I'm back from a power-line operator whose crews patrol and map far from any runway. They want a hybrid VTOL fixed-wing drone: it lifts off vertically from a patch of grass, flies the line on its wing and lands where it started. They and their contractors would take about 100 a year.

What they asked for:

- **Size and mass:** span 2,600 mm, the class they tender in. All-up mass 8 kg.
- **Camera:** steadied, on a mount rated for 0.6 kg. It must see from 20° above the horizon to straight down, and 130° to either side.
- **Endurance:** 60 minutes at 65 km/h or faster on one charge.
- **Battery:** they already own the packs. These are six-cell lithium, 22.2 V, 22 Ah, 2.5 kg, 200 x 91 x 64 mm, with a QS8-S plug. Lengths vary by 4 mm either way, the other sides by 1 mm. Crews change packs in the field without tools.
- **Wind:** it must hold its heading while landing in 8 m/s.
- **Strength and weather:** 3.5 g in flight, light rain, air up to 35 °C, and hours parked in full sun.
- **Transport:** it travels in a van, with no piece longer than 1.5 m. One person puts it together with hand tools in 20 minutes.
- **Safety:** plugging in a pack must not let a propeller spin until someone at the aircraft has armed it. An electrical fault in a drive or the camera must not take the steering or the radio link with it.
- **Cost:** 9,000 euros to build, equipment included, and no more than 20,000 euros of tooling for the whole airframe.

How it lifts, how it is built and who supplies it are open.

# The design

The pack alone is 2.5 kg, so 8 kg leaves 5.5 for everything else. My first mass budget comes to about 9.5 kg. I size the lift for that, 93 N, and come back to the shortfall at the end.

**Who lifts and who pushes**

Tilting two hover rotors forward would save a motor. But a 17-inch hover propeller has a pitch of about 147 mm, and at 18 m/s it gives hardly any thrust below 18 / 0.147 = 122 rev/s, or 7,350 rpm. The lift motors stop at 6,900. A coarser propeller would cost current in the hover. So four fixed rotors lift, and a fifth propeller pushes.

That propeller can't sit in the nose, where the camera needs its view, so it goes behind the pod. The tail must then pass on either side of it. Two booms, 850 mm apart, carry the rotors and the tail.

Each lift motor gives 39 N at 0.8 N m; four give 156 N, 1.7 times the weight. Hover takes 23 N and 0.48 N m each, against a rated 0.55. The motors' own two ball bearings carry the thrust.

Heading in wind needs more than propeller torque. At 8 m/s the tail's side area of 0.05 m² takes about 2 N, 0.9 m behind the centre of gravity: 1.8 N m. Changing each rotor by 10 N gives only 0.8 N m from torque. I lean the motors outward by 8°, which adds 10 N x sin 8° x 0.438 m for each, and the total becomes 3.3 N m. Dowels in the boom tubes set that angle.

The pusher's axis is 173 mm above the ground. A disc that clears the grass by 20 mm would be 306 mm across, with half the area of a 432 mm one. Legs would add mass and drag. I take 432 mm and land on a foam skid. The blades reach 43 mm below the skid when upright, so the controller parks them level and the autopilot locks the pusher out near the ground.

The wing has about 0.56 m². At 20 m/s it needs a lift coefficient of 93 / (245 x 0.56) = 0.68, against about 1.2 at stall.

**A wing that comes apart at the booms**

The van sets the joints. Two carbon tubes, 20 x 18 and 12 x 10 mm, are bonded through the centre wing. Booms and outer wings slide on to them. At 3.5 g an outer wing lifts 90 N, centred 395 mm outside the centre wing's end: 35.6 N m. If the main tube carries it all, that is 35,600 / 270 mm³ = 132 MPa, under half of the 300 or more that wrapped carbon tube takes. The outer wings slide on phenolic sleeves.

A boom must not rock on its tubes. One front rotor at full thrust with its partner idle brings 39 x 548 / 85 = 250 N to the main joiner, before the boom's own weight is taken off. A slit strap round each joiner, drawn tight by an M3 screw, clamps with about 600 N. The strap is nylon and relaxes, so the force left after hours in the sun has to be measured; if it falls below 250 N, the strap must become metal. Tongues with M4 screws stop the panels sliding off.

Cost decides the skins. Hand-laid sandwich would save more than 1 kg, but each of eight shells would occupy a mould for hours. Vacuum-formed ASA takes minutes on cheap moulds; at 2,000 euros each, eight use 16,000 of the 20,000. The price is a soft 0.8 mm wing skin that buckles unless it is held closely. Foam webs keep the flat fields to 26 mm in the centre wing, where 3.6 x 2,300 x (0.8/26)² gives 7.8 MPa. I estimate 5.1 MPa at 3.5 g with a 45 °C skin.

Frames, spar webs and all ribs but the two at the wing screws are flat, so they are laser-cut plywood, most with notches that locate them. The sculpted pieces, such as motor pods, saddles, nose, hatch and tail, are 35 different shapes. Even at 3,000 euros a mould they would need 105,000, so they are sintered PA12. Nylon creeps under screws, so metal sleeves take the clamping force at the motors and wing screws. Small metal pieces are laser-cut, turned or milled aluminium, except the stainless pushrods; carbon tubes and strips are bought.

The boom tubes are 25 x 23 mm. Full thrust 358 mm ahead of the saddle gives 14 N m and 32 MPa, so stiffness chooses the size. Each saddle is open below until its keel is bonded on, so the harness goes in whole.

**Moving surfaces and the camera**

An aileron is 457 mm long and 50 mm deep behind its hinge. At 20 m/s and a hinge coefficient of 0.5 it needs 245 x 0.0229 x 0.05 x 0.5 = 0.14 N m. A 10 mm servo with equal arms gives 0.25 rated and 0.65 peak. The ruddervators need less than half of that.

The camera sits in a 76 mm ball on two direct-drive motors, without gears or play. About 0.12 kg, 5 mm out of balance, asks 6 N mm of a tilt motor rated at 30. Pan is rated at 50. Their hollow shafts carry the cable, so pan needs a stop: a lug meets a screw head at ±160°.

**What one pack has to feed**

I estimate 58 A in hover, 16 A in cruise, 107 A in conversion and 169 A with every controller at its limit. The QS8-S plug carries 150 A, and 300 A for seconds.

The drives hang behind one electronic switch, with one fuse for each boom and one for the pusher. One transistor in it that fails closed would make the drives live at plug-in, so a second switch is to follow in series; neither it nor the check described here is in the model yet. Servos, avionics, radio and gimbal branch off ahead of them, each behind its own self-resetting fuse. At every plug-in the power board is to check both switches while they are open. The stretch between them must be dead, or the first has failed; fed with 9 mA through a resistor, it must then rise at once, or the second has failed and the drives hold it down. After a fault, or with the arming button already closed, the board must refuse to arm. Holding that button, on the pod's flank, for two seconds latches the present switch on, and the second is to have a latch of its own; a battery change clears both. Before that, the pilot ends the motors' signals by radio; only when every propeller stands still does someone reach in and hold the stop button beside it for half a second, which cuts all five motors.

Foam pads press the pack forward and down, so the seat takes lengths from 195 to 205 mm, widths from 89 to 93 and heights from 62 to 66. Two turn buttons hold the hatch. Power runs behind the spar to plugs that mate as the booms slide on, and the tail's leads run inside the booms.

The pod closes round its frames. The electronics stack is plugged on the bench and lowered in whole; then come tray, wing, booms, outer wings, tail, pusher and gimbal. Each lift controller comes down with its heat sink to be unplugged. The gimbal leaves by four screws and one plug.

**Against the hand-over note**

- Span 2,600 mm: met, at 2 x 1,300.
- Mass 8 kg: missed, at about 9.5 kg. This is the price of formed skins and sintered nylon.
- Mount for 0.6 kg: sized for it, 21 N at 3.5 g on four M3 screws; the dampers are to be tested. The gimbal uses half.
- Camera view: the travel is enough, with 30° up, 90° down and 150° driven to each side. Ahead and below the view is met. To the side it is missed: the front motor pods hang 118 mm above the camera at 432 mm distance, so they and the booms stand in the picture from about 15° up. Beyond about 115° to the side, the wing does so from about 6° up.
- 60 minutes at 65 km/h: to be tested. 22 Ah / 16 A is 82 minutes; hover and a small reserve leave about 70, at 72 km/h.
- Their packs, changed without tools: met; they run from 196 to 204, 90 to 92 and 63 to 65 mm, all within the seat's range, and buttons, strap and plug work by hand.
- Heading in 8 m/s: 3.3 N m against 1.8; to be tested.
- 3.5 g, 35 °C and parking in sun: to be tested. The hot skin has the thinnest margin: its 7.8 MPa rests on ASA's stiffness at room temperature. The limit at 45 °C, and creep at an estimated 4.3 MPa when parked at 60 °C, have to be worked out first, and the foam webs set closer if it falls short.
- Rain: hatch lips and three floor drains deal with it; to be tested.
- No piece over 1.5 m: met; a boom with its blades turned lengthwise is longest, at about 1,320 mm, and the centre wing with its joiners is 1,285 mm.
- One person, 20 minutes: hand tools suffice for four lock screws, four clamps and two collars; the time is to be tested.
- Arming at the aircraft: the switch stays open until the button is held, but if a transistor in it has failed closed, nothing else keeps the drives dead. The need is missed until the second switch is in; then to be tested.
- Faults kept apart: each branch has its own fuse, but this is to be tested, both for the dip in supply while a fuse clears and for the data lines that the gimbal shares with radio and autopilot. The single pack remains common to all, and the one switch to all five drives; a lift drive lost in hover still brings the aircraft down, so there the need is missed.
- Cost: not costed. Formed skins, laser-cut plywood, sintering without moulds and bought tubes serve it. Before release, parts and labour at 100 a year have to be priced against the 9,000 euros, and the moulds, with bonding jigs and trimming fixtures, against the 20,000.

Two more matters remain. I estimate the centre of gravity 19 mm behind the rotors' middle and at 23% of the mean chord, so it flies slightly nose-heavy. And the pusher depends on being parked level before every touchdown: a blade left upright strikes the ground, so there a safe landing on grass is missed.

None of this is in the model that follows yet, and all five points hold up its release:

1. Pair each lift motor with a second, and give all eight their own propellers, controllers and fuses. Mass rises by about 0.9 kg; after a failure 39 N is left where hover then takes 10.4 x 9.81 / 4 = 25.5. The heat sink fills the place below each pod, and a boom's 60 A plug feeds only two controllers at 30 A, so pods and supply have to be worked out anew.
2. Raise the pod 43 + 20 = 63 mm on legs, clear of the camera's view, so that an upright blade misses the grass. Their stance, their strength in a drifting touchdown and their drag have to be worked out. Legs and extra motors add drag and hover current; even with the hover as it is now, the 60 minutes are lost above 16 x 70 / 60 = 18.7 A in cruise, so work both currents out again.
3. Make the skins of sandwich, and price them. That saves little more than 1 and 2 add, so ask the operator whether 9.5 kg will do.
4. Ask too whether the side view described will do.
5. Add the second drive switch, its latch and the plug-in check to the power board.

design.py (build123d, millimetres) builds the pieces and their assembly, and ends with product, the parts list, where each made piece names the folder of its shop programs. Its other words: bodies: what moves as one, the first standing still; joins: how the copies of a body hold; joints: a tree, each at 0 in the pose drawn; stops: copies that meet at the end of a range; loops: pins that close a linkage; followers: pushed along until they touch; cables: drawn only; order: each copy with the way it comes from, and how far; show: about six seconds of the product at work; yearly: how many are made in a year; spec: the ratings, loads, sizes and flows of such a product; drives: what moves each axis; tools: tool points with their payload; balances: it walks, flies, swims or balances. Part 1 of 5:

FILE: design.py
"""Lift-and-cruise drone. Sizes are in the aircraft's own axes: x forward, y to the left wing, z up from the keel's datum
x = 0 midway between the lift rotors. CRAFT parks it on its skid with its nose toward -y."""
import math
from functools import cache
from itertools import pairwise

from build123d import *


CUT, KEEP = Mode.SUBTRACT, Mode.INTERSECT
SIDES = (1, -1)  # left, right
GLUE, FIT = 0.1, 0.4  # bond line; play across a sintered or laser-cut socket
BUTT = GLUE / 2  # each side of the seams between a wing's skins
PLY, LEAD_IN = 3, 0.5
M2_CLEAR, M3_CLEAR, M4_CLEAR, M5_CLEAR = 2.4, 3.4, 4.5, 5.5
NUT_POCKET = (6.6, 5.8, 2.8)  # for ISO 4032 M3
TAPPING_L = 8  # the one length of 2.2 tapping screw: servos, heat sinks and the ball's lid

HALF_SPAN, WING_Z, INCIDENCE = 1300, 202, 2
BOOM_Y, SADDLE_W = 425, 40
CENTRE_END, OUTER_ROOT, TIP_Y = BOOM_Y - SADDLE_W / 2, BOOM_Y + SADDLE_W / 2, 1180
OUTER_TE = -190
WING_ROWS = [(0, 84, -218), (CENTRE_END, 50, OUTER_TE), (OUTER_ROOT, 47, OUTER_TE), (TIP_Y, -26, OUTER_TE)]  # y, leading edge, trailing edge
TIP_ROWS = [(1215, -36, -191, 0.5, 4), (1250, -66, -196, 4, 12), (1280, -122, -206, 11, 22), (HALF_SPAN, -198, -228, 20, 32)]  # the same, rise, lean
SKIN = 0.8
WING_FOIL, TIP_FOIL = (0.13, 0.02, SKIN), (0.11, 0.02, 0.6)  # thickness, camber, half of the trailing edge
TIP_WALL, TIP_SPIGOT = 1, 14
JOINERS = {"main": (-25, 20, 18), "rear": (-110, 12, 10)}  # x, outside, bore of the carbon tubes, which are bonded into the centre wing
JOINER_Z, JOINER_PLAY, SLEEVE_END, SLEEVE_OVER = 3.3, 0.2, 643, 2
SPAR_X, SPAR_T, SPAR_CAP_T, SPAR_LAP_Z, REAR_WEB_X, REAR_LAP_Z = -42, 3, 1, -2, -135.5, 5
CRADLE_H, CRADLE_L = 14, 60  # ties an outer sleeve to its spar
TAPE_T, TAPE_REACH, TAPE_ANGLE = 0.25, 7, 8  # glass tape behind the seams: from the wing's nose, and round the pod
# Webs of rigid PMI foam do the work of the sandwich's core. They hold the skins' flat fields to 26 in the centre wing and 28 outboard, which buckle at 7.8 and 6.7 MPa.
# The wing's bonds cure in a jig at 35 C, so 3.5 g with the skins at 45 C gives 5.1 and 3 MPa, and standing at 60 C gives 4.3 and 3.3
STIFFENER_T, STIFFENER_LAP, STIFFENER_RIM = 3, 3.5, 5
STIFFENERS = {  # x, from y, to y
    **{f"Centre {place} stiffener": (x, -end, end) for place, x, end in (
        ("nose", 35, 394), ("forward", 11, 394), ("front", -13, 394), ("middle", -69, 394), ("rear", -95, 394), ("aft", -121, 394), ("tail", -161, 394), ("edge", -180, 394), ("corner", -199, 130))},
    **{f"Root {place} stiffener": (x, 456, end) for place, x, end in (("nose", 12, 636), ("front", -12, 828), ("middle", -69, 751), ("rear", -95, 751), ("aft", -121, 751), ("tail", -162, 715))},
    **{f"Tip {place} stiffener": (x, 799, 1165) for place, x in (("middle", -73), ("rear", -104))}}
END_RIB_T, BOLT_RIB_T, BOLT_RIB_END, BOLT_BOSS, BOLT_Y = 4, 6, -176, 16, 28
CENTRE_RIBS, OUTER_RIBS = (150, 275), (545, SLEEVE_END - PLY / 2, SLEEVE_END + GLUE + PLY / 2, 830, 1000)
WING_BOLTS = [(22, -12, 20, 26, 45), (-150, -4, 11, 17, 30)]  # x, the rib's lower and upper pad, the head's seat, M5 length
BOLT_SPIGOT, BOLT_PILOT, BOLT_HOLE = 10.5, 11, 11.5  # the seats' spigots locate the wing; the fairing's, all four on one sintered piece, have the skin's wider holes
BOLT_LIMITER, BOLT_INSERT, INSERT_FLANGE = 7, (6.4, 8), (8.5, 1)  # a wing screw clamps on metal from its head to its insert
LEAD_X, LEAD_Z, LEAD_HATCH, POWER_SLOT, SIGNAL_HOLE = -75, 2, (46, 36), (14, 9), 10  # the cable ways behind the spar
# Connectors: width, thickness, length of socket, plug and nose
QS8, XT60, MPX, ESC_PLUG, SERVO_PLUG = (36, 17, 28, 20, 12), (15.5, 8.1, 16, 8, 8), (16, 8, 10, 6, 5), (12, 6.5, 0, 6, 4), (8, 5, 0, 3.5, 4)
CRUISE_PLUG = (21, 8.5, 0, 10, 6)
PLUG_FLANGE, PLUG_FLOAT, BED_WALL = (2, 1.5), 0.5, 1.2  # a flange's ledge and thickness; the silicone bed round a socket that mates blind, and its wall
POWER_X, SIGNAL_X, PLUG_R = -59, -86, 2  # of the XT60 and the six-pin MPX in a wing joint
LOCK_X, LOCK_Z, LOCK_W, LOCK_T, LOCK_REACH, LOCK_HOLE, LOCK_SEAT = -65, 10.5, 14, 4, 14, 8, 17.5

# Control surfaces: x from the hinge line, y along it from the horn
AILERON_HINGE, AILERON_SPAN, AILERON_HINGES = (-140, 790, 2.5), (-69, 388), (-45, 160, 365)
HORN_PEGS, PEG_D, PEG_HOLE = (-9, -19), 3, 3.3
COVE, NOSE, SHOULDER = 3, 1.5, -2
HINGE_D, HINGE_HOLE, HINGE_SHANK, KNUCKLE_ROOM, KNUCKLE_DEPTH = 3, 3.3, 14, 6.5, 3
HINGE_BLOCK = (16, 11, 4)
LINK, ARM, ARM_T, BALL_W = 48, 17, 2.4, 4
SERVO_X, SERVO_Y, SERVO_T, LUG_T = (LINK - 7, LINK + 23), (-32.5, -4), 10, 1.6  # a 10 mm wing servo
SERVO_LUGS = [(SERVO_X[0] - 4, -14), (SERVO_X[1] + 4, -14)]
BAY_X, BAY_Y, COVER_SEAT = (30, 82), (-37, 7), -2.6
ROD_D, ROD_L, ROD_THREAD, EYE_L = 2, 34, 11, 15

# Tail: y runs up each panel from the stub's axis
TAIL_ANGLE, TAIL_RISE, TAIL_BEND = 36, 216, 160
TAIL_ROOT, TAIL_TOP = (-822, -978), (-925, -1025)  # leading and trailing edge
TAIL_FOIL, TAIL_WALL, APEX_SPIGOT, SPIGOT_RAKE = (0.11, 0, 0.5), 1, 10, 0.2
TAIL_SLANT = TAIL_RISE / math.sin(math.radians(TAIL_ANGLE))
TAIL_ROUND = TAIL_BEND * math.tan(math.radians(TAIL_ANGLE / 2))
PANEL = TAIL_SLANT - TAIL_ROUND
TAIL_FLAT = 2 * (BOOM_Y - TAIL_SLANT * math.cos(math.radians(TAIL_ANGLE)) - TAIL_ROUND)
RUDDER_CHORD, RUDDER_HORN_Y, RUDDER_SPAN, RUDDER_HINGES = 40, 125, (-98, 178), (-75, 40, 155)
SHOE_X, SHOE_D, SHOE_LEAD_X = (-819, -985), 23, -910

# Booms
ROTOR_X, CANT, BOOM_RISE = 438, 8, 2  # BOOM_RISE: of the booms' axes over the wing's datum
BOOM_D, BOOM_BORE, STUB_D, STUB_BORE = 25, 23, 20, 18
SADDLE_ROWS = [(-228, 14.2, -15.6, 15.6), (-190, 15.4, -16.2, 15.8), (-125, 16.5, -21, 16), (-60, 17, -23.5, 16), (0, 17, -22.5, 16), (45, 15.5, -17, 15.8), (80, 13.8, -13.9, 13.9)]  # x, half width, bottom, top
SADDLE_STOPS = (4, -128)  # where the front and the rear tube end
KEEL_SEAM, KEEL_STEP = (-168, -163, -149, -145), 4.5  # a saddle parts on the boom's axis; its seam steps up steeply through the wing's upper face, and leaves no feather edge
CLAMP_PLAY, CLAMP_WALL, CLAMP_W, CLAMP_Y, CLAMP_SLIT = 0.1, 2, 14, 6.5, 1.2  # a slit strap draws each joiner up into its bore
CLAMP_REACH, CLAMP_EAR, CLAMP_SEAT, CLAMP_NUT_Z, CLAMP_TOP, KEY_HOLE = 4, 3.6, -7, 5, 11, 4.5  # of its screw from the joiner; heights from the joiner's axis
TIE, TIE_Z, TIE_END = (6, 1), 13.1, 46
PIN, PIN_HOLE, PIN_R, SADDLE_PINS, SADDLE_PIN_ANGLE, NACELLE_PIN = (3, 6), 3.1, 14.4, (62, -205), 35, -80  # dowels that set the rotors' cant
NACELLE = [(0, -31), (18, -28), (32, -17), (37, -1), (35, 11), (29, 21.5)]  # radius, z
NACELLE_FLARE = [(-102, 13.8), (-70, 15.4), (-45, 18.4), (-24, 21)]  # x, radius
NACELLE_STOP, NACELLE_WALL, NACELLE_BLEND, DECK_Z, DECK_OPENING = 58, 1.6, 12, (14.5, 18), 32
PLATE_D, PLATE_T, PLATE_SCREWS = 50, 4, [(a * 10, b * 17.5) for a in SIDES for b in SIDES]
LIMITER, LIMITER_FLANGE, LIMITER_HOLE = (4.5, 3.2, DECK_Z[1] - DECK_Z[0]), (7, 0.8), 4.6  # takes a motor mount's clamping force off the nylon
MOTOR_PCD, MOTOR_LEAD_R, MOTOR_LEAD_D, WINDING_Z = 25, 14, 10.6, 9  # the motors' standard face: 4 x M3 on 25
LEAD_BUSH, LEAD_BUSH_HOLE = (14, 12.8), 14.2  # passes a lift motor's plug, and keeps its leads off the metal of its plate
LIFT_MOTOR, PUSHER_MOTOR = (54, 27, 30), (50, 46, 54)  # bell diameter, height of the bell, height of the propeller's seat
PROP_D, LIFT_PITCH, PUSHER_PITCH = 432, 147, 254  # 17 x 5.8 and 17 x 10 inch
BLADE = [(10, 15), (30, 22), (65, 35), (110, 34), (160, 27), (200, 18), (PROP_D / 2, 8)]  # radius, chord
LIFT_HUB, PUSHER_HUB, PROP_SCREW_R, PROP_WASHER_T = 5, 12, 6, 1.5
ESC, ESC_Z, ESC_PLUG_X = (36, 19, 9), -22.5, 9  # a lift controller, on the heat sink that closes its motor pod
SINK_D, SINK_RIM, SINK_FLOOR, SINK_OPENING = 49, 2, 1.2, 46
FINS, FIN_T, FIN_PITCH = 10, 1, 4
SINK_SCREWS, SINK_DRAINS = [(0, s * 21) for s in SIDES], [(-10, s * 16) for s in SIDES]
LEAD_WINDOW, GROMMET = (-30, 27, 11), (1.2, 1.5, 1)  # x in the rear pod, length, width: a controller's leads leave the tube there; its lining's wall, and its lips' reach and thickness
TAIL_BOOM_END, JOINT_X, STUB_END = -615, -669, -900
COLLAR_THREAD, COLLAR_PITCH, COLLAR_D, COLLAR_L, COLLAR_LIP, COLLAR_CHAMFER = 25, 1.5, 29, 22, 6, 0.8
FLANGE_D, FLANGE_T, SPIGOT_L, NECK_D, THREAD_L = 23, 3, 25, 21.5, 12

# Pod: x, half width, keel, top, height of the widest line, fullness above and below it
POD_ROWS = [
    (-373, 27, 143, 197, 170, 2, 2), (-320, 38, 115, 205, 164, 2, 2.3), (-250, 54, 62, 214, 150, 2.1, 3), (-200, 65, 20, 221, 138, 2.1, 3.8),
    (-150, 72, -2, 227, 130, 2.1, 4.5), (-40, 78, -2, 238, 125, 2.2, 4.5), (90, 79, -2, 235, 125, 2.3, 4.5), (220, 78, -2, 230, 128, 2.5, 4.5),
    (305, 75, -2, 226, 132, 2.5, 4.5), (345, 72, 14, 223, 136, 2.5, 4.5), (400, 67, 72, 217, 148, 2.4, 4), (435, 62, 110, 212, 155, 2.3, 3.2),
    (480, 53, 123, 204, 157, 2.2, 2.8), (540, 36, 130, 188, 154, 2.1, 2.4), (575, 20, 137, 169, 151, 2, 2), (594, 5, 143, 153, 148, 2, 2)]
POD_REAR, POD_TIP = POD_ROWS[0][0], POD_ROWS[-1][0]
POD_WALL, POD_DRAFT, LAP = 1.4, (3, 1.5), 13  # draft at the keel and at the spine
POD_ROOM = POD_WALL + GLUE
CONE_X, FAIRING_FRONT, HATCH_X, HATCH_Z, SEAM = -220, (81.5, 98), (220, 530), 170, 0.5
TRIM_R = 4.5  # inside corners of the routed openings
SKID_T, BELLY_Z, BELLY_T, FLOOR_SINK = 8, 5, 3, 6.8
DRAINS, DRAIN_D, LIMBER_W = (-80, 80, 240), 8, 28  # rain runs along the floor through the frames, and out
SKID_WINDOWS, SKID_HOLE = ((130, 46), (130, 56), (130, 56)), 7.5  # under the drains; under the stack's screws
SPINE_TAPE, CHIN_TAPE = (101, 194), (345, 496)
FLOOR = BELLY_Z + BELLY_T
FRAMES = {"rear": (-158.5, PLY), "spar": (30.5, PLY), "hatch": (219.5, 4), "nose": (441.5, PLY)}  # x, thickness
SEAT_TOP, SEAT_W, SEAT_H, SEAT_HOOK, BEAM_Z = 186, 14, 9, (70, 2.5), 165  # BEAM_Z: the underside of the frames' top beams
LONGERON_X, LONGERON_Z, LONGERON_W = (-168, 500), 161, 10
KEYED_FRAMES, LONGERON_NOTCH, TAB_W, TAB_Y = ("rear", "spar", "hatch"), 4, 12, 30  # notches in the longerons and slots in the belly plate set these frames, and so the wing's seats, to 0.1
HATCH_LIP, LIP_T = (226, 498), 1
LATCH_X, LATCH_SEAT, LATCH_BOSS, INSERT_PROUD, BUTTON, BUTTON_T = (207, 543), 0.8, 18, 0.3, (-14, 22, 8), 2
LATCH_TURN, DETENT_R, DETENT_HOLE, LATCH_PIN, LATCH_SLOT = 90, 5.5, 2.4, (2, 6), 2.3  # a pin ends a button's quarter turn, and a ball holds it at both ends
PLUNGER, PLUNGER_BALL = (4, 5), 3
FRICTION_T, FRICTION_SQUEEZE = 1.5, 0.3  # the rubber washer that keeps a turn button set
ANTENNAS, ANTENNA_D, ANTENNA_H, ANTENNA_FLOOR = [(376, 222.2), (-250, 217)], 38, 48, 4  # x, z of the foot
FOOT_D, FOOT_H = 50, 12  # an antenna's foot flares into the skin
PUSHER_Z = 170
CUP_D, CUP_BORE, CUP_HOLE, CUP_L, CUP_WEB, CUP_SCREW_Z = 48, 41, 12, 11, 3, -7  # the pusher's mount
PUSHER_BUSH, PUSHER_BUSH_HOLE, PLUG_SLOT = (12, 10.6), 12.2, 9  # the pusher's plug passes a slot between the mount's two holes, and a slit bush then goes round its leads
OUTLET_XS, OUTLET_Y, OUTLET_D = (-316, -330, -344), 10, 10  # cooling air leaves under the tail cone
PITOT_Z, PITOT_TIP, PITOT_D, PITOT_SCREW_X = 148, 680, 4, 584

# Equipment
SPACER_LOW, SPACER_HIGH = 12, 50
DECK = FLOOR + SPACER_LOW
BATTERY, BATTERY_X, PULL_LOOP, MAT, MATS = (200, 91, 64), 178, (16, 50, 12), (20, 80, 1), (92, 252)
# The seat takes packs 195 to 205 long, 89 to 93 wide and 62 to 66 high: foam pads press them forward and down
END_PAD, END_SQUEEZE, HOOD_PAD, HOOD_SQUEEZE, CHEEK_PLAY = (24, 50, 20), 6.5, (26, 50, 15), 5.5, 1.8
TRAY_X, TRAY_W, TRAY_T, TRAY_NOSE = (44, 300), 99, 3, (328, 68)
SHOE_SCREWS, STOP_SCREWS = [(61, s * 36) for s in SIDES], [(x, s * 27) for x in (292, 320) for s in SIDES]
TRAY_SCREWS = SHOE_SCREWS + STOP_SCREWS
STRAP_X, STRAP_W, STRAP_T = MATS[1], 20, 1.2
STOP_WALL, STOP_FOOT, STOP_W, STOP_H, SWING = 1.6, 3.5, 60, 14, 22  # the pack swings up at its front, and is drawn out from under the hood
QS8_X, QS8_Z, QS8_PITCH = 314, 70, 18
STRAPPED = TRAY_T + MAT[2] + BATTERY[2]
STACK_X, BOARD, BOARD_T, SHELF_T, STACK_PITCH = -67, (110, 80), 1.6, 2, (96, 66)
STACK_SCREWS = [(STACK_X + a * STACK_PITCH[0] / 2, b * STACK_PITCH[1] / 2) for a in SIDES for b in SIDES]
SHELVES = (DECK + BOARD_T + SPACER_HIGH, DECK + BOARD_T + SHELF_T + 2 * SPACER_HIGH)
SHELF_PLUGS, SHELF_PLUG_Y, RADIO_X = ((XT60, -25), (MPX, 17)), 44, STACK_X + 6  # where the wing's leads plug in, with room for a finger at each end
REGULATOR_Y, SERVO_REGULATOR_X, AVIONICS_REGULATOR_X = 31, STACK_X + 24, STACK_X - 20
RADIO, RADIO_Y, RADIO_FINS, FAN, FAN_PITCH = (64, 34, 15), -19, (7, 5, 4), (25, 6), 20  # its fins' number, pitch and height; a fan on them holds it 20 K over the bay's air
CLIPS, CLIP = (110, 300, 390), (6, 10, 10)  # they keep the leads to the nose out of the battery's way
NOSE_WAY, GIMBAL_SOCKET, ROUND_PLUG = (48, 146), (-36, 142), (10, 8, 6)  # y, z in the nose frame; diameters of socket, plug and nose
AIR_SENSOR, AERIAL, AERIAL_Z = (24, 146), (50, 12, 0.6), 90
# The cruise controller closes a window under the tail cone, with its fins in the airstream. They shed 0.5 W/K: it rises 14 K in cruise and 40 K at its limit
CRUISE_ESC, CRUISE_FLANGE, CRUISE_FINS, CRUISE_X, CRUISE_SINK = (76, 33, 9), (94, 43, 1.5), (8, 4.4, 5), -268, 5
CRUISE_SCREWS, CRUISE_SCREW, CRUISE_PLUG_X = [(a * 42.5, b * 14) for a in SIDES for b in SIDES], (2.9, 9.5), 22
BUTTONS, ARMING_HOLE = [(x, 79, 125) for x in (102, 78)], 7.2  # arm and stop, on the left flank, where the pod is widest

# Gimbal, from the ball's centre
GIMBAL = (518, 0, 55)
BALL_R, BALL_WALL, BALL_FLAT, LID_X = 38, 2, 27, -21
LID_SCREWS, LID_SEAT = (24.5, -24.5), LID_X - 3
SNOUT, SNOUT_R, SNOUT_X, BEZEL, BEZEL_T, WINDOW_D = 46, 12, 36, 42, 2, 21
CAP, CAP_ANGLE = (26, 14), 54
WELL, WELL_END, BARB, NAIL_NOTCH, CARD_HOLDER = (7, 19), 29, 0.6, 33.2, (2.5, 14.5, 14)  # under the cap
YOKE_IN, YOKE_T, YOKE_TOP = 28, 7, (39, 43)
PAN_SIZE, TILT_SIZE, GIMBAL_PCD, GIMBAL_BORE = (42, 12), (35, 14), 14, 7  # the motors' diameter and height
PAN_STOP, PAN_STOP_R, STOP_HEAD = 160, 24.5, (5.5, 3)  # a lug on the yoke meets a screw's head under the damped plate
GIMBAL_LEAD, GROOVE, GIMBAL_BUSH = 2.2, (3.2, 2.6), (8, 6.8)
TILT_BEARING, PIVOT_D, PIVOT_FLANGE = (15, 24, 5), 17, (21, 1.5)  # bearing 6802
CAMERA_X, CAMERA_W, CAMERA_H, STABILISER = (-24, 20), 19, 26, (24, 20.8, 5)
MOUNT, MOUNT_T, DAMPER_PITCH, DAMPER_H, DAMPER_NECK, DAMPER_BORE = 72, 2, 56, 10, 6, 3.6
PEDESTAL_D, PEDESTAL_H, PEDESTAL_SPIGOT, PEDESTAL_SCREWS = 36, 11, 12, [(x, s * 10) for x in (-9, 6) for s in SIDES]  # the screws are reached through the hatch
CLINCH, KEEPER_D, KEEPER_SLACK = (4.2, 6.3, 1.5), 8, 1.5
LOW_PLATE_Z = YOKE_TOP[1] + PAN_SIZE[1]
TOP_PLATE_Z = LOW_PLATE_Z + MOUNT_T + DAMPER_H
PEDESTAL_Z = GIMBAL[2] + TOP_PLATE_Z + MOUNT_T
INTAKE = (499, 133)  # the opening round the pedestal lets cooling air in

NOSE_OUT = Rot(0, 0, -90)
CRAFT = Pos(0, 0, SKID_T - BELLY_Z) * NOSE_OUT
WING = Pos(0, 0, WING_Z) * Rot(0, -INCIDENCE, 0)
IN_SADDLE = Pos(0, 0, -BOOM_RISE) * Rot(0, -INCIDENCE, 0)  # the wing, as a boom sees it
UPRIGHT = Rot(90, 0, 0)  # stands a flat piece up in the xz plane
ACROSS = Location(Plane.YZ)  # and in the yz plane
ALONG_X, ALONG_Y, OVER = Rot(0, 90, 0), Rot(-90, 0, 0), Rot(180, 0, 0)  # where z points
ACROSS_POD = Rot(0, 0, 90)


# ---------------------------------------------------------------- features

def rod(d, start, end, mode=Mode.ADD):
    way = Vector(end) - Vector(start)
    add(Solid.make_cylinder(d / 2, way.length, Plane(start, z_dir=way)), mode=mode)


def post(d, z0, z1, mode=Mode.ADD):
    rod(d, (0, 0, z0), (0, 0, z1), mode)


def block(xs, ys, zs, mode=Mode.ADD):
    add(Solid.make_box(*(abs(b - a) for a, b in (xs, ys, zs)), Plane((min(xs), min(ys), min(zs)))), mode=mode)


def about(middle, size):
    return middle - size / 2, middle + size / 2


def steps(start, end, count):
    return [start + (end - start) * k / count for k in range(count + 1)]


def square(pcd):
    """Four places on a circle, at 45 degrees."""
    return [(a * pcd / 8 ** 0.5, b * pcd / 8 ** 0.5) for a in SIDES for b in SIDES]


def curve(points, tangents=None):
    return Edge.make_spline([Vector(p) for p in points], tangents, parameters=list(range(len(points))), scale=False)


def closed(first, second=None):
    """A curve closed by a line, or two curves that run the same way, joined at both ends."""
    if second is None:
        return Wire([first, Edge.make_line(first @ 1, first @ 0)])
    return Wire([first, Edge.make_line(first @ 1, second @ 1), second, Edge.make_line(second @ 0, first @ 0)])


def solve(rising, low, high):
    for _ in range(40):
        middle = (low + high) / 2
        low, high = (low, middle) if rising(middle) > 0 else (middle, high)
    return middle


def other_hand(part):
    with BuildPart() as mirrored:
        add(part)
        mirror(about=Plane.XZ, mode=Mode.REPLACE)
    return mirrored.part


# ---------------------------------------------------------------- aerofoils

def foil_z(le, te, x, side, foil):
    """The upper (1) or lower (-1) face of a NACA four-digit section with a blunt trailing edge."""
    (thickness, camber, edge), chord = foil, le - te
    s = (le - x) / chord
    half = 5 * thickness * chord * (0.2969 * s ** 0.5 - 0.126 * s - 0.3516 * s ** 2 + 0.2843 * s ** 3 - 0.1036 * s ** 4)
    mean = camber * chord * (s * (0.8 - s) / 0.16 if s < 0.4 else (0.2 + 0.8 * s - s * s) / 0.36)
    return mean + side * (half + edge * s + BUTT)


def foil_face(le, te, side, foil, inset=0, stop=None):
    """Points of one face, from the nose back to stop."""
    points = [Vector(le - inset, 0, side * BUTT)]
    for angle in steps(0, math.pi / 2, 14)[1:]:
        x = le - (le - (te if stop is None else stop)) * (1 - math.cos(angle))
        z = foil_z(le, te, x, side, foil)
        slope = (foil_z(le, te, x + 0.01, side, foil) - z) / 0.01 if len(points) < 14 else 0
        points.append(Vector(x, 0, z) - Vector(-slope, 0, 1).normalized() * side * inset)
    return points


def foil_curve(le, te, foil, inset=0, stop=None):
    upper, lower = (foil_face(le, te, side, foil, inset, stop)[1:] for side in SIDES)
    return curve([*upper[::-1], (le - inset, 0, 0), *lower])


def foil_wire(le, te, foil, inset=0, stop=None):
    return closed(foil_curve(le, te, foil, inset, stop))


def wing_edges(y):
    rows = WING_ROWS[:2] if abs(y) < BOOM_Y else WING_ROWS[2:]
    share = (abs(y) - rows[0][0]) / (rows[1][0] - rows[0][0])
    return tuple(a + (b - a) * share for a, b in zip(rows[0][1:], rows[1][1:]))


def wing_z(x, y, side, inset=0):
    return foil_z(*wing_edges(y), x, side, WING_FOIL) - side * inset


def wing_body(stations, inset=0, stop=None):
    return Solid.make_loft([Pos(0, y, 0) * foil_wire(*wing_edges(y), WING_FOIL, inset, stop) for y in stations], ruled=True)


def skin_body(stations, side):
    faces = lambda y: (curve(foil_face(*wing_edges(y), side, WING_FOIL, inset)) for inset in (0, SKIN))
    return Solid.make_loft([Pos(0, y, 0) * closed(*faces(y)) for y in stations], ruled=True)


def rib_face(y, stop):
    """A rib's outline, lying flat."""
    return Face(UPRIGHT.inverse() * foil_wire(*wing_edges(y), WING_FOIL, SKIN + GLUE, stop))


# ---------------------------------------------------------------- wing

CENTRE_STATIONS, OUTER_STATIONS = (GLUE - CENTRE_END, 0, CENTRE_END - GLUE), (OUTER_ROOT + GLUE, TIP_Y - GLUE)
AILERON_NOTCH = (AILERON_HINGE[0] + COVE, AILERON_HINGE[1] + AILERON_SPAN[0] - 2)
WING_BAY = [tuple(at + v for v in span) for at, span in zip(AILERON_HINGE, (BAY_X, BAY_Y))]
SPAR_ROOT, SPAR_END = OUTER_ROOT + END_RIB_T + GLUE, TIP_Y - TIP_SPIGOT - 1
RIB_STOP = REAR_WEB_X + PLY / 2 + GLUE
UNDER_SKIN, UNDER_CAP = SKIN + GLUE, SKIN + SPAR_CAP_T + 2 * GLUE


def stiffener_lap(x, y):
    """Where a stiffener's notch meets a rib's."""
    return wing_z(x, y, 1, UNDER_SKIN) - STIFFENER_LAP


def stiffener_notches(y, stop):
    with Locations(*[(x, stiffener_lap(x, y)) for x, start, end in STIFFENERS.values() if start < y < end and x > stop]):
        Rectangle(STIFFENER_T + FIT, 10, align=(Align.CENTER, Align.MIN), mode=CUT)


def joiner_hole(d, y):
    """The centre wing's ribs are bonded to a joiner, an outer wing's to its sleeve."""
    return d + FIT + SLEEVE_OVER * (y > BOOM_Y)


def rib_nose(y):
    """The ribs end short of the nose tape."""
    with Locations((wing_edges(y)[0] - TAPE_REACH - 2, 0)):
        Rectangle(20, 40, align=(Align.MIN, Align.CENTER), mode=CUT)


@cache
def make_centre_skin(side):
    with BuildPart() as skin:
        add(skin_body(CENTRE_STATIONS, side))
        with BuildSketch():
            with Locations(*[(x, s * BOLT_Y) for x, *_ in WING_BOLTS for s in SIDES]):
                Circle(BOLT_HOLE / 2)
            if side < 0:
                with Locations((LEAD_X, 0)):
                    RectangleRounded(*LEAD_HATCH, TRIM_R)
        extrude(amount=40, both=True, mode=CUT)
    return skin.part


@cache
def make_outer_skin(side):
    with BuildPart() as skin:
        add(skin_body(OUTER_STATIONS, side))
        with BuildSketch():
            with Locations(AILERON_NOTCH):
                RectangleRounded(100, 600, 3, align=(Align.MAX, Align.MIN))
            if side < 0:
                with Locations([(WING_BAY[0][0], WING_BAY[1][0])]):
                    RectangleRounded(BAY_X[1] - BAY_X[0], BAY_Y[1] - BAY_Y[0], TRIM_R, align=Align.MIN)
        extrude(amount=40, both=True, mode=CUT)
    return skin.part


@cache
def make_rib(y):
    """Notched from above for the spar and the stiffeners, and from below for an outer spar's cap.
    The one behind the sleeves' ends has smaller holes, and stops the joiners."""
    le, _ = wing_edges(y)
    with BuildPart() as rib:
        with BuildSketch():
            add(rib_face(y + PLY / 2, RIB_STOP))
            rib_nose(y)
            with Locations((SPAR_X, SPAR_LAP_Z)):
                Rectangle(SPAR_T + FIT, 40, align=(Align.CENTER, Align.MIN), mode=CUT)
            stiffener_notches(y, RIB_STOP)
            if y > BOOM_Y:
                with Locations((SPAR_X, wing_z(SPAR_X + SPAR_T / 2, y, -1, UNDER_CAP + 2 * GLUE))):
                    Rectangle(SPAR_T + FIT, 10, align=(Align.CENTER, Align.MAX), mode=CUT)
            for x, d, _ in JOINERS.values():
                if y < SLEEVE_END + PLY:
                    with Locations((x, JOINER_Z)):
                        Circle(joiner_hole(d, y) / 2 if y < SLEEVE_END else d / 2 - 3, mode=CUT)
            with Locations((POWER_X, LEAD_Z)):
                SlotOverall(*POWER_SLOT, mode=CUT)
            with Locations((SIGNAL_X, LEAD_Z)):
                Circle(SIGNAL_HOLE / 2, mode=CUT)
            with Locations((le - 20, 2)):
                Circle(4, mode=CUT)
        extrude(amount=PLY / 2, both=True)
    return rib.part


@cache
def make_notch_rib():
    """Closes the trailing edge beside the aileron."""
    with BuildPart() as rib:
        with BuildSketch():
            add(rib_face(AILERON_NOTCH[1], OUTER_TE + 8))
            with Locations((REAR_WEB_X - PLY / 2 - GLUE, 0)):
                Rectangle(100, 40, align=(Align.MAX, Align.CENTER), mode=KEEP)
        extrude(amount=PLY / 2, both=True)
    return rib.part


@cache
def make_end_rib(y):
    with BuildPart() as rib:
        with BuildSketch():
            add(rib_face(y + END_RIB_T / 2, OUTER_TE + 16))
            for x, d, _ in JOINERS.values():
                with Locations((x, JOINER_Z)):
                    Circle(joiner_hole(d, y) / 2, mode=CUT)
            for size, x in ((MPX, SIGNAL_X), (XT60, POWER_X))[:2 if y < BOOM_Y else 1]:
                with Locations((x, LEAD_Z)):
                    Rectangle(size[0] + FIT, size[1] + FIT, mode=CUT)
            with Locations((LOCK_X, LOCK_Z + LOCK_T / 2)):
                Rectangle(LOCK_W + FIT, LOCK_T + FIT, mode=CUT)
        extrude(amount=END_RIB_T / 2, both=True)
    return rib.part


@cache
def make_bolt_rib():
    """Its bosses hold the wing screws' limiters."""
    with BuildPart() as bosses:
        with Locations(*[(x, 0, 0) for x, *_ in WING_BOLTS]):
            post(BOLT_BOSS, -30, 30)
        with BuildSketch(Plane.XZ):
            add(rib_face(BOLT_Y + BOLT_BOSS / 2, BOLT_RIB_END))
        extrude(amount=BOLT_BOSS, both=True, mode=KEEP)
    with BuildPart() as rib:
        with BuildSketch(Plane.XZ):
            add(rib_face(BOLT_Y + BOLT_RIB_T / 2, BOLT_RIB_END))
            rib_nose(BOLT_Y)
            with Locations((SPAR_X, SPAR_LAP_Z), (REAR_WEB_X, REAR_LAP_Z)):
                Rectangle(SPAR_T + FIT, 40, align=(Align.CENTER, Align.MIN), mode=CUT)
            stiffener_notches(BOLT_Y, BOLT_RIB_END)
            for x, d, _ in JOINERS.values():
                with Locations((x, JOINER_Z)):
                    Circle(joiner_hole(d, BOLT_Y) / 2, mode=CUT)
            for x, z, length, height in ((LEAD_X, 5, 46, 20), (50, 3, 30, 16), (1, 5, 17, 20)):
                with Locations((x, z)):
                    RectangleRounded(length, height, 7, mode=CUT)
        extrude(amount=BOLT_RIB_T / 2, both=True)
        add(bosses.part)
        for x, low, high, *_ in WING_BOLTS:
            with Locations((x, 0, 0)):
                post(BOLT_LIMITER + GLUE, -30, 30, CUT)
                post(BOLT_HOLE, high, 30, CUT)
                post(BOLT_PILOT, -30, low, CUT)
    return rib.part


def web(start, end, thickness, x, laps=(), holes=(), faces=((1, UNDER_SKIN), (-1, UNDER_SKIN))):
    """A spar's web or cap, or a stiffener, lying flat: X runs along the span. faces: the skin that each edge follows, and how far in.
    Its laps (y, width, height) drop over the ribs. holes: y, z, diameter."""
    edge = lambda y, side, inset: (y, side * min(side * wing_z(x + f * thickness / 2, y, side, inset) for f in SIDES))
    spans = [(start, 0), (0, end)] if start < 0 else [(start, end)]
    with BuildPart() as spar:
        with BuildSketch():
            with BuildLine():
                for span in spans:
                    for face in faces:
                        Spline([edge(y, *face) for y in steps(*span, 5)])
                for y in (start, end):
                    Line(*(edge(y, *face) for face in faces))
            make_face()
            for y, width, z in laps:
                with Locations((y, z + GLUE)):
                    Rectangle(width + FIT, 40, align=(Align.CENTER, Align.MAX), mode=CUT)
            for y, z, d in holes:
                with Locations((y, z)):
                    Circle(d / 2, mode=CUT)
        extrude(amount=thickness / 2, both=True)
    return spar.part


@cache
def make_centre_spar():
    end, ribs = CENTRE_END - END_RIB_T - GLUE, ((BOLT_Y, BOLT_RIB_T), *((y, PLY) for y in CENTRE_RIBS))
    holes = [(s * (rib + y), 5, 15) for s in SIDES for rib, _ in ribs for y in steps(25, 100, 3)]
    return web(-end, end, SPAR_T, SPAR_X, [(s * y, t, SPAR_LAP_Z) for s in SIDES for y, t in ribs], holes)


@cache
def make_centre_rear_web():
    end = CENTRE_END - END_RIB_T - GLUE
    return web(-end, end, PLY, REAR_WEB_X, [(s * BOLT_Y, BOLT_RIB_T, REAR_LAP_Z) for s in SIDES])


@cache
def make_outer_spar():
    return web(SPAR_ROOT, SPAR_END, SPAR_T, SPAR_X, [(y, PLY, SPAR_LAP_Z) for y in OUTER_RIBS], faces=[(side, UNDER_CAP) for side in SIDES])


@cache
def make_spar_cap(side):
    """The caps carry the wing's bending beyond the joiners' ends: 15 N m at 3.5 g."""
    return web(SPAR_ROOT, SPAR_END, SPAR_T, SPAR_X, faces=[(side, UNDER_SKIN), (side, UNDER_SKIN + SPAR_CAP_T)])


@cache
def make_outer_rear_web():
    return web(SPAR_ROOT, TIP_Y - GLUE, PLY, REAR_WEB_X, holes=[(AILERON_HINGE[1] + y, AILERON_HINGE[2], HINGE_HOLE) for y in AILERON_HINGES])


@cache
def make_stiffener(name):
    """It laps the ribs that it crosses, and has a row of lightening holes in each bay that is deep enough."""
    x, start, end = STIFFENERS[name]
    ribs = [(BOLT_Y, BOLT_RIB_T)] * (x > BOLT_RIB_END) + [(y, PLY) for y in CENTRE_RIBS + OUTER_RIBS if x > RIB_STOP]
    laps, holes = sorted((s * y, t, stiffener_lap(x, y)) for y, t in ribs for s in SIDES if start < s * y < end), []
    faces = lambda y: [wing_z(x, y, side, UNDER_SKIN) for side in SIDES]
    for a, b in pairwise([start, *(y for y, *_ in laps), end]):
        d = math.floor(min(top - low for top, low in map(faces, (a, b)))) - 2 * STIFFENER_RIM
        count = int((b - a - STIFFENER_RIM) // (d + STIFFENER_RIM + 2)) if d >= 8 else 0
        if count:
            holes += [(y, round(sum(faces(y)) / 2, 1), d) for y in steps(a + PLY, b - PLY, 2 * count)[1::2]]
    return web(start, end, STIFFENER_T, x, laps, holes)


@cache
def make_nose_tape(stations):
    """Laps both skins behind the leading edge's seam; the upper skin closes on it."""
    def face(y, inset):
        le, te = wing_edges(y)
        whole = foil_curve(le, te, WING_FOIL, inset)
        ends = [solve(lambda t: s * (le - TAPE_REACH - (whole @ t).X), *span) for s, span in ((-1, (0, 0.5)), (1, (0.5, 1)))]
        return curve([whole @ t for t in steps(*ends, 12)])

    with BuildPart() as tape:
        add(Solid.make_loft([Pos(0, y, 0) * closed(face(y, UNDER_SKIN), face(y, UNDER_SKIN + TAPE_T)) for y in stations], ruled=True))
    return tape.part


@cache
def make_sleeve_cradle():
    """Bonded between an outer sleeve and its spar at both ends, where the joiner bears: 163 N at 3.5 g. It lies about the sleeve's axis."""
    x, d, _ = JOINERS["main"]
    back = SPAR_X + SPAR_T / 2 + GLUE - x
    with BuildPart() as cradle:
        with BuildSketch():
            with Locations((back, 0)):
                Rectangle(6, CRADLE_H, align=(Align.MIN, Align.CENTER))
            Circle((d + SLEEVE_OVER) / 2 + GLUE, mode=CUT)
        extrude(amount=CRADLE_L / 2, both=True)
    return cradle.part


@cache
def make_hinge_block():
    """Backs the rear web where a hinge's shank goes through it."""
    with BuildPart() as backing:
        with BuildSketch():
            Rectangle(*HINGE_BLOCK[:2])
            Circle(HINGE_HOLE / 2, mode=CUT)
        extrude(amount=HINGE_BLOCK[2])
    return backing.part


def tube(d, bore, length):
    with BuildPart() as piece:
        with BuildSketch():
            Circle(d / 2)
            Circle(bore / 2, mode=CUT)
        extrude(amount=length / 2, both=True)
    return piece.part


@cache
def make_sleeve(joiner):
    d = JOINERS[joiner][1]
    return tube(d + SLEEVE_OVER, d + JOINER_PLAY, SLEEVE_END - OUTER_ROOT)


@cache
def make_lock_tongue():
    """Its head bears inside the end rib, whose outer face is y = 0; the stem reaches into the saddle."""
    with BuildPart() as tongue:
        with BuildSketch():
            with Locations((0, -LOCK_REACH)):
                RectangleRounded(LOCK_W, LOCK_REACH + END_RIB_T + 5, 3, align=(Align.CENTER, Align.MIN))
            with Locations((0, END_RIB_T + GLUE)):
                RectangleRounded(LOCK_W + 10, 6, 1.5, align=(Align.CENTER, Align.MIN))
        extrude(amount=LOCK_T)
        with Locations((0, -LOCK_HOLE, LOCK_T)):
            Hole(2)  # M4
    return tongue.part


@cache
def make_wing_tip():
    def sections(inset, rows):
        return [Pos(0, y, rise) * Rot(lean, 0, 0) * foil_wire(le, te, TIP_FOIL if rise > 1 else WING_FOIL, inset, te + (le - te) / 8 if inset else None) for y, le, te, rise, lean in rows]

    root = (TIP_Y, *wing_edges(TIP_Y), 0, 0)
    with BuildPart() as tip:
        add(Solid.make_loft(sections(0, [root, *TIP_ROWS])))
        add(wing_body((TIP_Y - TIP_SPIGOT, TIP_Y + 2), SKIN + GLUE, RIB_STOP))
        add(Solid.make_loft(sections(TIP_WALL, [(TIP_Y + 4, *wing_edges(TIP_Y + 8), 0, 0), *((y, le - k, *rest) for k, (y, le, *rest) in enumerate(TIP_ROWS[:3], 1))])), mode=CUT)
        add(wing_body((TIP_Y - TIP_SPIGOT - 1, TIP_Y + 6), SKIN + GLUE + TIP_WALL, RIB_STOP + TIP_WALL), mode=CUT)
    return tip.part


# ---------------------------------------------------------------- control surfaces and their drives

AILERON_SECTION = [
    (NOSE, 0), *((x, wing_z(AILERON_HINGE[0] + x, 950, side) - AILERON_HINGE[2]) for x, side in
                 ((SHOULDER, 1), (OUTER_TE - AILERON_HINGE[0], 1), (OUTER_TE - AILERON_HINGE[0], -1), (SHOULDER, -1)))]
PEG_TOP = -0.5


def aileron_underside(x):
    (x0, z0), (x1, z1) = AILERON_SECTION[3:]
    return z0 + (z1 - z0) * (x - x0) / (x1 - x0)


def hinge_sockets(places):
    with Locations(*[(0, y, 0) for y in places]):
        rod(KNUCKLE_ROOM, (NOSE + 1, 0, 0), (-KNUCKLE_DEPTH, 0, 0), CUT)
        rod(HINGE_HOLE, (0, 0, 0), (-HINGE_SHANK - 1, 0, 0), CUT)
        with Locations(Pos(-KNUCKLE_DEPTH, 0, 0) * Rot(0, -90, 0)):  # the drill's point
            Cone(KNUCKLE_ROOM / 2, 0, 0.3 * KNUCKLE_ROOM, align=(Align.CENTER, Align.CENTER, Align.MIN), mode=CUT)


def horn_blade(root):
    """From a surface's underside at z = root down to the link's pin."""
    with BuildSketch(Plane.XZ) as blade:
        with Locations((0, -ARM)):
            Circle(3.2)
        Polygon((-4, root), (-24, root), (-24, root - 2), (-1.6, -ARM - 2.7), (2.4, -ARM + 2), align=None)
        with Locations((0, -ARM)):
            Circle(1.1, mode=CUT)
    return blade.sketch


@cache
def make_aileron():
    with BuildPart() as aileron:
        with BuildSketch(Plane.XZ.offset(-AILERON_SPAN[1])):
            Polygon(*AILERON_SECTION, align=None)
        extrude(amount=AILERON_SPAN[1] - AILERON_SPAN[0])
        hinge_sockets(AILERON_HINGES)
        with Locations(*[(x, 0, 0) for x in HORN_PEGS]):
            post(PEG_HOLE, -12, PEG_TOP + 0.5, CUT)
    return aileron.part


@cache
def make_horn():
    under = lambda x: aileron_underside(x) - GLUE
    with BuildPart() as horn:
        with BuildSketch(Plane.XZ):
            Polygon((-4, under(-4)), (-24, under(-24)), (-24, under(-24) - 1.5), (-4, under(-4) - 1.5), align=None)
        extrude(amount=4.5, both=True)
        extrude(horn_blade(under(-4) - 0.3), ARM_T / 2, both=True)
        for x in HORN_PEGS:
            rod(PEG_D, (x, 0, under(x) - 1), (x, 0, PEG_TOP))
    return horn.part


@cache
def make_hinge_fork():
    with BuildPart() as fork:
        rod(4.2, (0, -2.1, 0), (0, 2.1, 0))
        rod(HINGE_D, (1, 0, 0), (HINGE_SHANK, 0, 0))
        block((-3, 2.3), about(0, 1.6), (-3, 3), CUT)
        rod(1.2, (0, -1, 0), (0, 1, 0))
    return fork.part


@cache
def make_hinge_tongue():
    with BuildPart() as tongue:
        rod(4.2, (0, -0.75, 0), (0, 0.75, 0))
        block((-3, -1), about(0, 1.5), about(0, 2.2))
        rod(HINGE_D, (-2.4, 0, 0), (-HINGE_SHANK, 0, 0))
        rod(1.26, (0, -1, 0), (0, 1, 0), CUT)
    return tongue.part


SERVO_SOCKET = Pos(SIGNAL_X - AILERON_HINGE[0], SERVO_Y[0], 0) * UPRIGHT


@cache
def make_servo():
    with BuildPart() as case:
        block(SERVO_X, SERVO_Y, about(0, SERVO_T))
        fillet(case.edges().filter_by(Axis.Y), 1.5)
        with BuildSketch():
            with Locations((sum(SERVO_X) / 2, SERVO_LUGS[0][1])):
                SlotCenterToCenter(SERVO_LUGS[1][0] - SERVO_LUGS[0][0], 6)
            with Locations(*SERVO_LUGS):
                Circle(M2_CLEAR / 2, mode=CUT)
        extrude(amount=LUG_T / 2, both=True)
        rod(5.06, (LINK, 0, 0), (LINK, SERVO_Y[1] - 6, 0), CUT)
        with Locations(SERVO_SOCKET):
            plug_way(SERVO_PLUG)
    return case.part


@cache
def make_servo_arm():
    with BuildPart() as arm:
        with BuildSketch(Plane.XZ):
            Circle(3.6)
            Polygon((3.6, 0), (-3.6, 0), (-2.7, -ARM), (2.7, -ARM), align=None)
            with Locations((0, -ARM)):
                Circle(2.7)
                Circle(1.05, mode=CUT)
        extrude(amount=ARM_T / 2, both=True)
        rod(5, (0, 0, 0), (0, SERVO_Y[1] - 5.9, 0))
    return arm.part


@cache
def make_link_ball():
    with BuildPart() as ball:
        Sphere(2.5)
        post(2.05, -3, 3, CUT)
        block((-3, 3), (-3, 3), about(0, BALL_W), KEEP)
    return ball.part


@cache
def make_link_eye():
    with BuildPart() as eye:
        post(7, -1.4, 1.4)
        block((2, 6), about(0, 4), about(0, 2.8))
        rod(4, (4, 0, 0), (EYE_L, 0, 0))
        Sphere(2.53, mode=CUT)
        rod(ROD_D, (5, 0, 0), (EYE_L, 0, 0), CUT)  # M2
    return eye.part


@cache
def make_pushrod():
    with BuildPart() as pushrod:
        rod(ROD_D, (0, 0, 0), (ROD_L, 0, 0))  # M2 at both ends
    return pushrod.part


def bay_outline(grow=0):
    with BuildSketch() as bay:
        with Locations((sum(BAY_X) / 2, sum(BAY_Y) / 2)):
            RectangleRounded(BAY_X[1] - BAY_X[0] + 2 * grow, BAY_Y[1] - BAY_Y[0] + 2 * grow, TRIM_R + grow)
    return bay.sketch


def servo_bosses(top, mode=Mode.ADD):
    with Locations(*SERVO_LUGS):
        post(6.5, LUG_T / 2, top, mode)


def servo_pilots():
    with Locations(*SERVO_LUGS):
        post(1.7, 0, COVER_SEAT + TAPPING_L + 0.5, CUT)


def servo_cover(outside, room):
    """Flush with the underside; its screws also hold the servo."""
    with BuildPart() as cover:
        extrude(bay_outline(-SEAM), -20)
        add(room, mode=CUT)
        with Locations(*SERVO_LUGS):
            post(7, -19, -LUG_T / 2)
        add(outside, mode=KEEP)
        with Locations(*SERVO_LUGS):
            post(4.8, -20, COVER_SEAT, CUT)
            post(M2_CLEAR, -20, 0, CUT)
        block(about(LINK, 13), (-ARM_T / 2 - 0.8, ARM_T / 2 + 0.8), (-20, 0), CUT)
        block((LINK, LINK + 11), (-ARM_T / 2 - 0.8, ARM_T / 2 + 0.8), (-20, 0), CUT)
        block((LINK - 11, LINK), (-ARM_T / 2 - 0.8, ARM_T / 2 + 0.8), (-20, -2.5), CUT)
    return cover.part


def wing_at_servo(inset):
    return Pos(AILERON_HINGE).inverse() * wing_body((WING_BAY[1][0] - 20, WING_BAY[1][1] + 20), inset, REAR_WEB_X)


@cache
def make_wing_cover():
    return servo_cover(wing_at_servo(0), wing_at_servo(1.2))


@cache
def make_servo_frame():
    with BuildPart() as pocket:
        extrude(bay_outline(0.3), 30, both=True)
        block((0, 100), (-60, 30), (9.5, 31), CUT)
        servo_bosses(20, CUT)
    with BuildPart() as frame:
        extrude(bay_outline(1.8), 25, both=True)
        add(pocket.part, mode=CUT)
        add(wing_at_servo(SKIN + GLUE), mode=KEEP)
        servo_pilots()
        rod(9, (SIGNAL_X - AILERON_HINGE[0], BAY_Y[0] + 2, 0), (SIGNAL_X - AILERON_HINGE[0], BAY_Y[0] - 4, 0), CUT)
        with BuildSketch(Plane.XY.offset(8)):
            with Locations((sum(SERVO_X) / 2, sum(BAY_Y) / 2)):
                RectangleRounded(26, 32, 5)
        extrude(amount=20, mode=CUT)
    return frame.part

# ---------------------------------------------------------------- tail (built as the right panel)

def tail_edges(y):
    return tuple(a + (b - a) * y / TAIL_SLANT for a, b in zip(TAIL_ROOT, TAIL_TOP))


def tail_wire(y, inset=0, behind=None):
    """The section y up the slant; an inner one ends so far ahead of the trailing edge."""
    le, te = tail_edges(y)
    return foil_wire(le, te, TAIL_FOIL, inset, te + behind if behind else None)


def tail_body(start, end, inset=0, behind=None):
    return Solid.make_loft([Pos(0, y, 0) * tail_wire(y, inset, behind) for y in (start, end)], ruled=True)


def rudder_place(hand=1):
    sweep = math.degrees(math.atan2(TAIL_ROOT[1] - TAIL_TOP[1], TAIL_SLANT))
    return Pos(tail_edges(RUDDER_HORN_Y)[1] + RUDDER_CHORD, hand * RUDDER_HORN_Y, 0) * Rot(0, 0, hand * sweep)


TAIL_ROOM = RUDDER_CHORD + COVE + 2


@cache
def make_tail_panel():
    with BuildPart() as room:
        add(tail_body(SHOE_D / 2 + 1, PANEL + 1, TAIL_WALL, TAIL_ROOM))
        with Locations(rudder_place()):
            servo_bosses(12, CUT)
            for y in RUDDER_HINGES:
                rod(6, (0, y, 0), (HINGE_SHANK + 2, y, 0), CUT)
            for y in (-52, 20, 100):  # ribs, open in the middle
                block((0, 42), about(y, 1.2), (-12, 12), CUT)
                block((72, 140), about(y, 1.2), (-12, 12), CUT)
    with BuildPart() as panel:
        with BuildSketch():
            with BuildLine():
                Polyline((SHOE_X[1], 0), (SHOE_X[0], 0), (SHOE_X[0], SHOE_D / 2 - 0.5), (SHOE_X[0] - 15, SHOE_D / 2), (SHOE_X[1] + 6, SHOE_D / 2))
                Spline((SHOE_X[1] + 6, SHOE_D / 2), (SHOE_X[1], 0), tangents=((-1, 0), (0, -1)))
            make_face()
        revolve(axis=Axis.X)
        add(tail_body(0, PANEL - GLUE))
        add(room.part, mode=CUT)
        rod(STUB_D + FIT, (SHOE_X[0], 0, 0), (STUB_END - GLUE, 0, 0), CUT)
        rod(STUB_BORE + 1, (STUB_END, 0, 0), (SHOE_X[1] + 9, 0, 0), CUT)
        rod(8, (SHOE_LEAD_X, 0, 0), (SHOE_LEAD_X, SHOE_D, 0), CUT)
        with Locations(rudder_place()):
            block((-80, COVE), (RUDDER_SPAN[0] - 1, RUDDER_SPAN[1] + 1), (-12, 12), CUT)
            for y in RUDDER_HINGES:
                rod(HINGE_HOLE, (0, y, 0), (HINGE_SHANK + 3, y, 0), CUT)
            add(Solid.extrude(bay_outline().face(), (0, 0, -12)), mode=CUT)
            servo_pilots()
    return panel.part


def tail_at_servo(start, end, inset=0, behind=None):
    return rudder_place().inverse() * tail_body(start, end, inset, behind)


@cache
def make_tail_cover():
    return servo_cover(tail_at_servo(60, 170), tail_at_servo(60, 170, TAIL_WALL, TAIL_ROOM))


@cache
def make_ruddervator():
    with BuildPart() as room:
        add(tail_at_servo(0, PANEL, TAIL_WALL, 14))
        block((-80, -4), (RUDDER_SPAN[0] - 1, RUDDER_SPAN[1] + 1), (-9, 9), KEEP)
        for y in RUDDER_HINGES:
            block((0, -HINGE_SHANK - 2), about(y, 6), (-9, 9), CUT)
    with BuildPart() as surface:
        with BuildSketch(Plane.XZ.offset(-RUDDER_SPAN[1])):
            Polygon((NOSE, 0), (NOSE - 5.6, 8), (-60, 8), (-60, -8), (NOSE - 5.6, -8), align=None)
        extrude(amount=RUDDER_SPAN[1] - RUDDER_SPAN[0])
        add(tail_at_servo(0, PANEL), mode=KEEP)
        extrude(horn_blade(-2.6), ARM_T / 2, both=True)
        add(room.part, mode=CUT)
        hinge_sockets(RUDDER_HINGES)
        for y in (-20, 100):  # powder escapes
            rod(4.2, (NOSE + 1, y, 0), (-6, y, 0), CUT)
    return surface.part


APEX_ARC = TAIL_BEND * math.radians(TAIL_ANGLE)
APEX_RUN = 2 * APEX_ARC + TAIL_FLAT
APEX_LEAN = Rot(8, 0, 0)  # it stands across the printer's chamber, to fit it


def clip(value, most):
    return min(max(value, 0), most)


def apex_place(run):
    """So far along the arch, from the top of the right panel to the top of the left."""
    bend = lambda length: Pos(0, 0, -TAIL_BEND) * Rot(-math.degrees(length / TAIL_BEND), 0, 0) * Pos(0, 0, TAIL_BEND)
    return Pos(0, PANEL, 0) * bend(clip(run, APEX_ARC)) * Pos(0, clip(run - APEX_ARC, TAIL_FLAT), 0) * bend(clip(run - APEX_ARC - TAIL_FLAT, APEX_ARC))


def apex_section(run, inset=0, behind=None):
    left_to_turn = (APEX_ARC - clip(min(run, APEX_RUN - run), APEX_ARC)) / TAIL_BEND
    drop = TAIL_BEND * (1 - math.cos(left_to_turn))
    return apex_place(run) * tail_wire(TAIL_SLANT * (1 - drop / TAIL_RISE), inset, behind)


@cache
def make_tail_apex():
    with BuildPart() as apex:
        add(Solid.make_loft([apex_section(run) for run in steps(0, APEX_RUN, 14)]))
        add(Solid.make_loft([apex_section(run, TAIL_WALL, 22) for run in steps(3, APEX_RUN - 3, 14)]), mode=CUT)
        spigot = Face(tail_wire(PANEL, TAIL_WALL + GLUE, TAIL_ROOM + GLUE))
        for end, hand in ((0, -1), (APEX_RUN, 1)):
            way = Vector(SPIGOT_RAKE, hand, 0)
            add(apex_place(end) * Solid.extrude(spigot, way * APEX_SPIGOT))
            with Locations(*[apex_place(end) * Pos(spigot.center().X + x, 0, 0) for x in (-8, 0, 8)]):  # powder escapes
                rod(5, way * -5, way * (APEX_SPIGOT + 1), CUT)
    with BuildPart() as leaning:
        add(APEX_LEAN * apex.part)
    return leaning.part


# ---------------------------------------------------------------- booms

def barrel(inset=0):
    rings = [Wire([Edge.make_ellipse((top - low) / 2 - inset, half - inset, Plane((x, 0, (top + low) / 2), x_dir=(0, 0, -1), z_dir=(1, 0, 0)))]) for x, half, low, top in SADDLE_ROWS]
    return Solid.make_loft(rings)


def band(half_width, inset, stop=None):
    outline = IN_SADDLE * Pos(0, -half_width, 0) * foil_wire(*wing_edges(CENTRE_END), WING_FOIL, inset, stop)
    return Solid.extrude(Face(outline), (0, 2 * half_width, 0))


SADDLE_HALF = SADDLE_W / 2 - 2 * GLUE


def socket_bed(size, x, s):
    """Its walls stand in the saddle's side s, open below, so that a socket is laid in with its leads on. The socket floats between them, and a ledge backs it."""
    width, thickness, length = size[:3]
    back, roof = SADDLE_HALF - GLUE - length, thickness / 2 + PLUG_FLOAT
    with Locations(IN_SADDLE * Pos(x, 0, LEAD_Z)):
        block(about(0, width + 2 * (PLUG_FLOAT + BED_WALL)), (s * (back - BED_WALL), s * SADDLE_HALF), (-thickness, roof + 1))
        block(about(0, width + 2 * PLUG_FLOAT), (s * back, s * 30), (-thickness, roof), CUT)
        block(about(0, width - 2), (s * (back - 2), s * 30), (-thickness, thickness / 2 - BED_WALL), CUT)


def mouth(d, at, way, size=LEAD_IN):
    """The lead-in of a bore that opens at a point, toward way."""
    add(Solid.make_cone(d / 2 + size + 0.5, d / 2 - 0.5, size + 1, Plane(Vector(at) + Vector(way) * 0.5, z_dir=-Vector(way))), mode=CUT)


def dowel_at(x, angle=0):
    """On the motor pod's left, and so far up round its boom's tube; z points into the tube."""
    return Rot(angle, 0, 0) * Pos(x, PIN_R, 0) * UPRIGHT


def saddle_dowels(side):
    return [Rot(-side * CANT, 0, 0) * Rot(0, 0, 90 - 90 * end) * dowel_at(end * x, SADDLE_PIN_ANGLE) for x, end in zip(SADDLE_PINS, SIDES)]


BORES = [((IN_SADDLE * Pos(x, 0, JOINER_Z)).position, d + CLAMP_PLAY, way) for (x, d, _), way in zip(JOINERS.values(), (-1, 1))]  # centre, diameter, the way to its clamp's screw


def clamp_screws(side):
    """Level with each joiner's axis, on the boom's inner side; x points away from the joiner."""
    return [Pos(at + Vector(way * (d / 2 + CLAMP_REACH), -side * CLAMP_Y, 0)) * Rot(0, 0, 90 - 90 * way) for at, d, way in BORES]


@cache
def saddle_shell():
    """Saddle and keel as one."""
    with BuildPart() as room:
        add(barrel(2))
        add(band(SADDLE_HALF - 2.4, 1.4, -140))
        block((SADDLE_STOPS[1] + 2, SADDLE_STOPS[0] - 2), (-30, 30), (-30, 30), KEEP)
        block((-130, 5), about(0, TIE[0] + 2.6), (BOOM_BORE / 2 - 0.5, 30), CUT)
        block((-130, 5), about(0, TIE[0] / 2), (-30, -TIE_Z), CUT)  # a rib under the lower tie
        with Locations(IN_SADDLE):
            block(about(LOCK_X, LOCK_W + 5), (-30, 30), (LOCK_Z - 2, 30), CUT)
    with BuildPart() as saddle:
        add(barrel())
        add(band(SADDLE_HALF, -0.8))
        add(room.part, mode=CUT)
        for stop, way, (end, *_) in zip(SADDLE_STOPS, SIDES, (SADDLE_ROWS[-1], SADDLE_ROWS[0])):
            rod(BOOM_D + FIT, (stop - way * GLUE, 0, 0), (stop + way * 120, 0, 0), CUT)
            rod(BOOM_BORE - 1, (stop, 0, 0), (stop - way * 5, 0, 0), CUT)
    return saddle.part


def under_seam(lift):
    """Between the joiners the seam drops to the underside of the sockets' beds."""
    front, rear = ((IN_SADDLE * Pos(x, 0, LEAD_Z - XT60[1] / 2 - PLUG_FLOAT)).position for x, *_ in JOINERS.values())
    seam = [(-240, 0), *zip(KEEL_SEAM, (0, KEEL_STEP, KEEL_STEP, 0)), (rear.X, 0), (rear.X, rear.Z), (front.X, front.Z), (front.X, 0), (90, 0)]
    with BuildSketch(Plane.XZ) as below:
        Polygon(*[(x, z + lift) for x, z in seam][::-1], (-240, -40), (90, -40), align=None)
    return below.sketch


def joiner_bosses(grow, half, mode=Mode.ADD):
    """They hang from the saddle into notches of the keel."""
    for at, d, _ in BORES:
        across = d + 2 * (CLAMP_WALL + grow)
        rod(across, at + Vector(0, -half, 0), at + Vector(0, half, 0), mode)
        block(about(at.X, across), (-half, half), (at.Z, 2), mode)


def tie_groove(z0, z1):
    block((SADDLE_ROWS[0][0] - 1, TIE_END + GLUE), about(0, TIE[0] + FIT), (z0, z1), CUT)
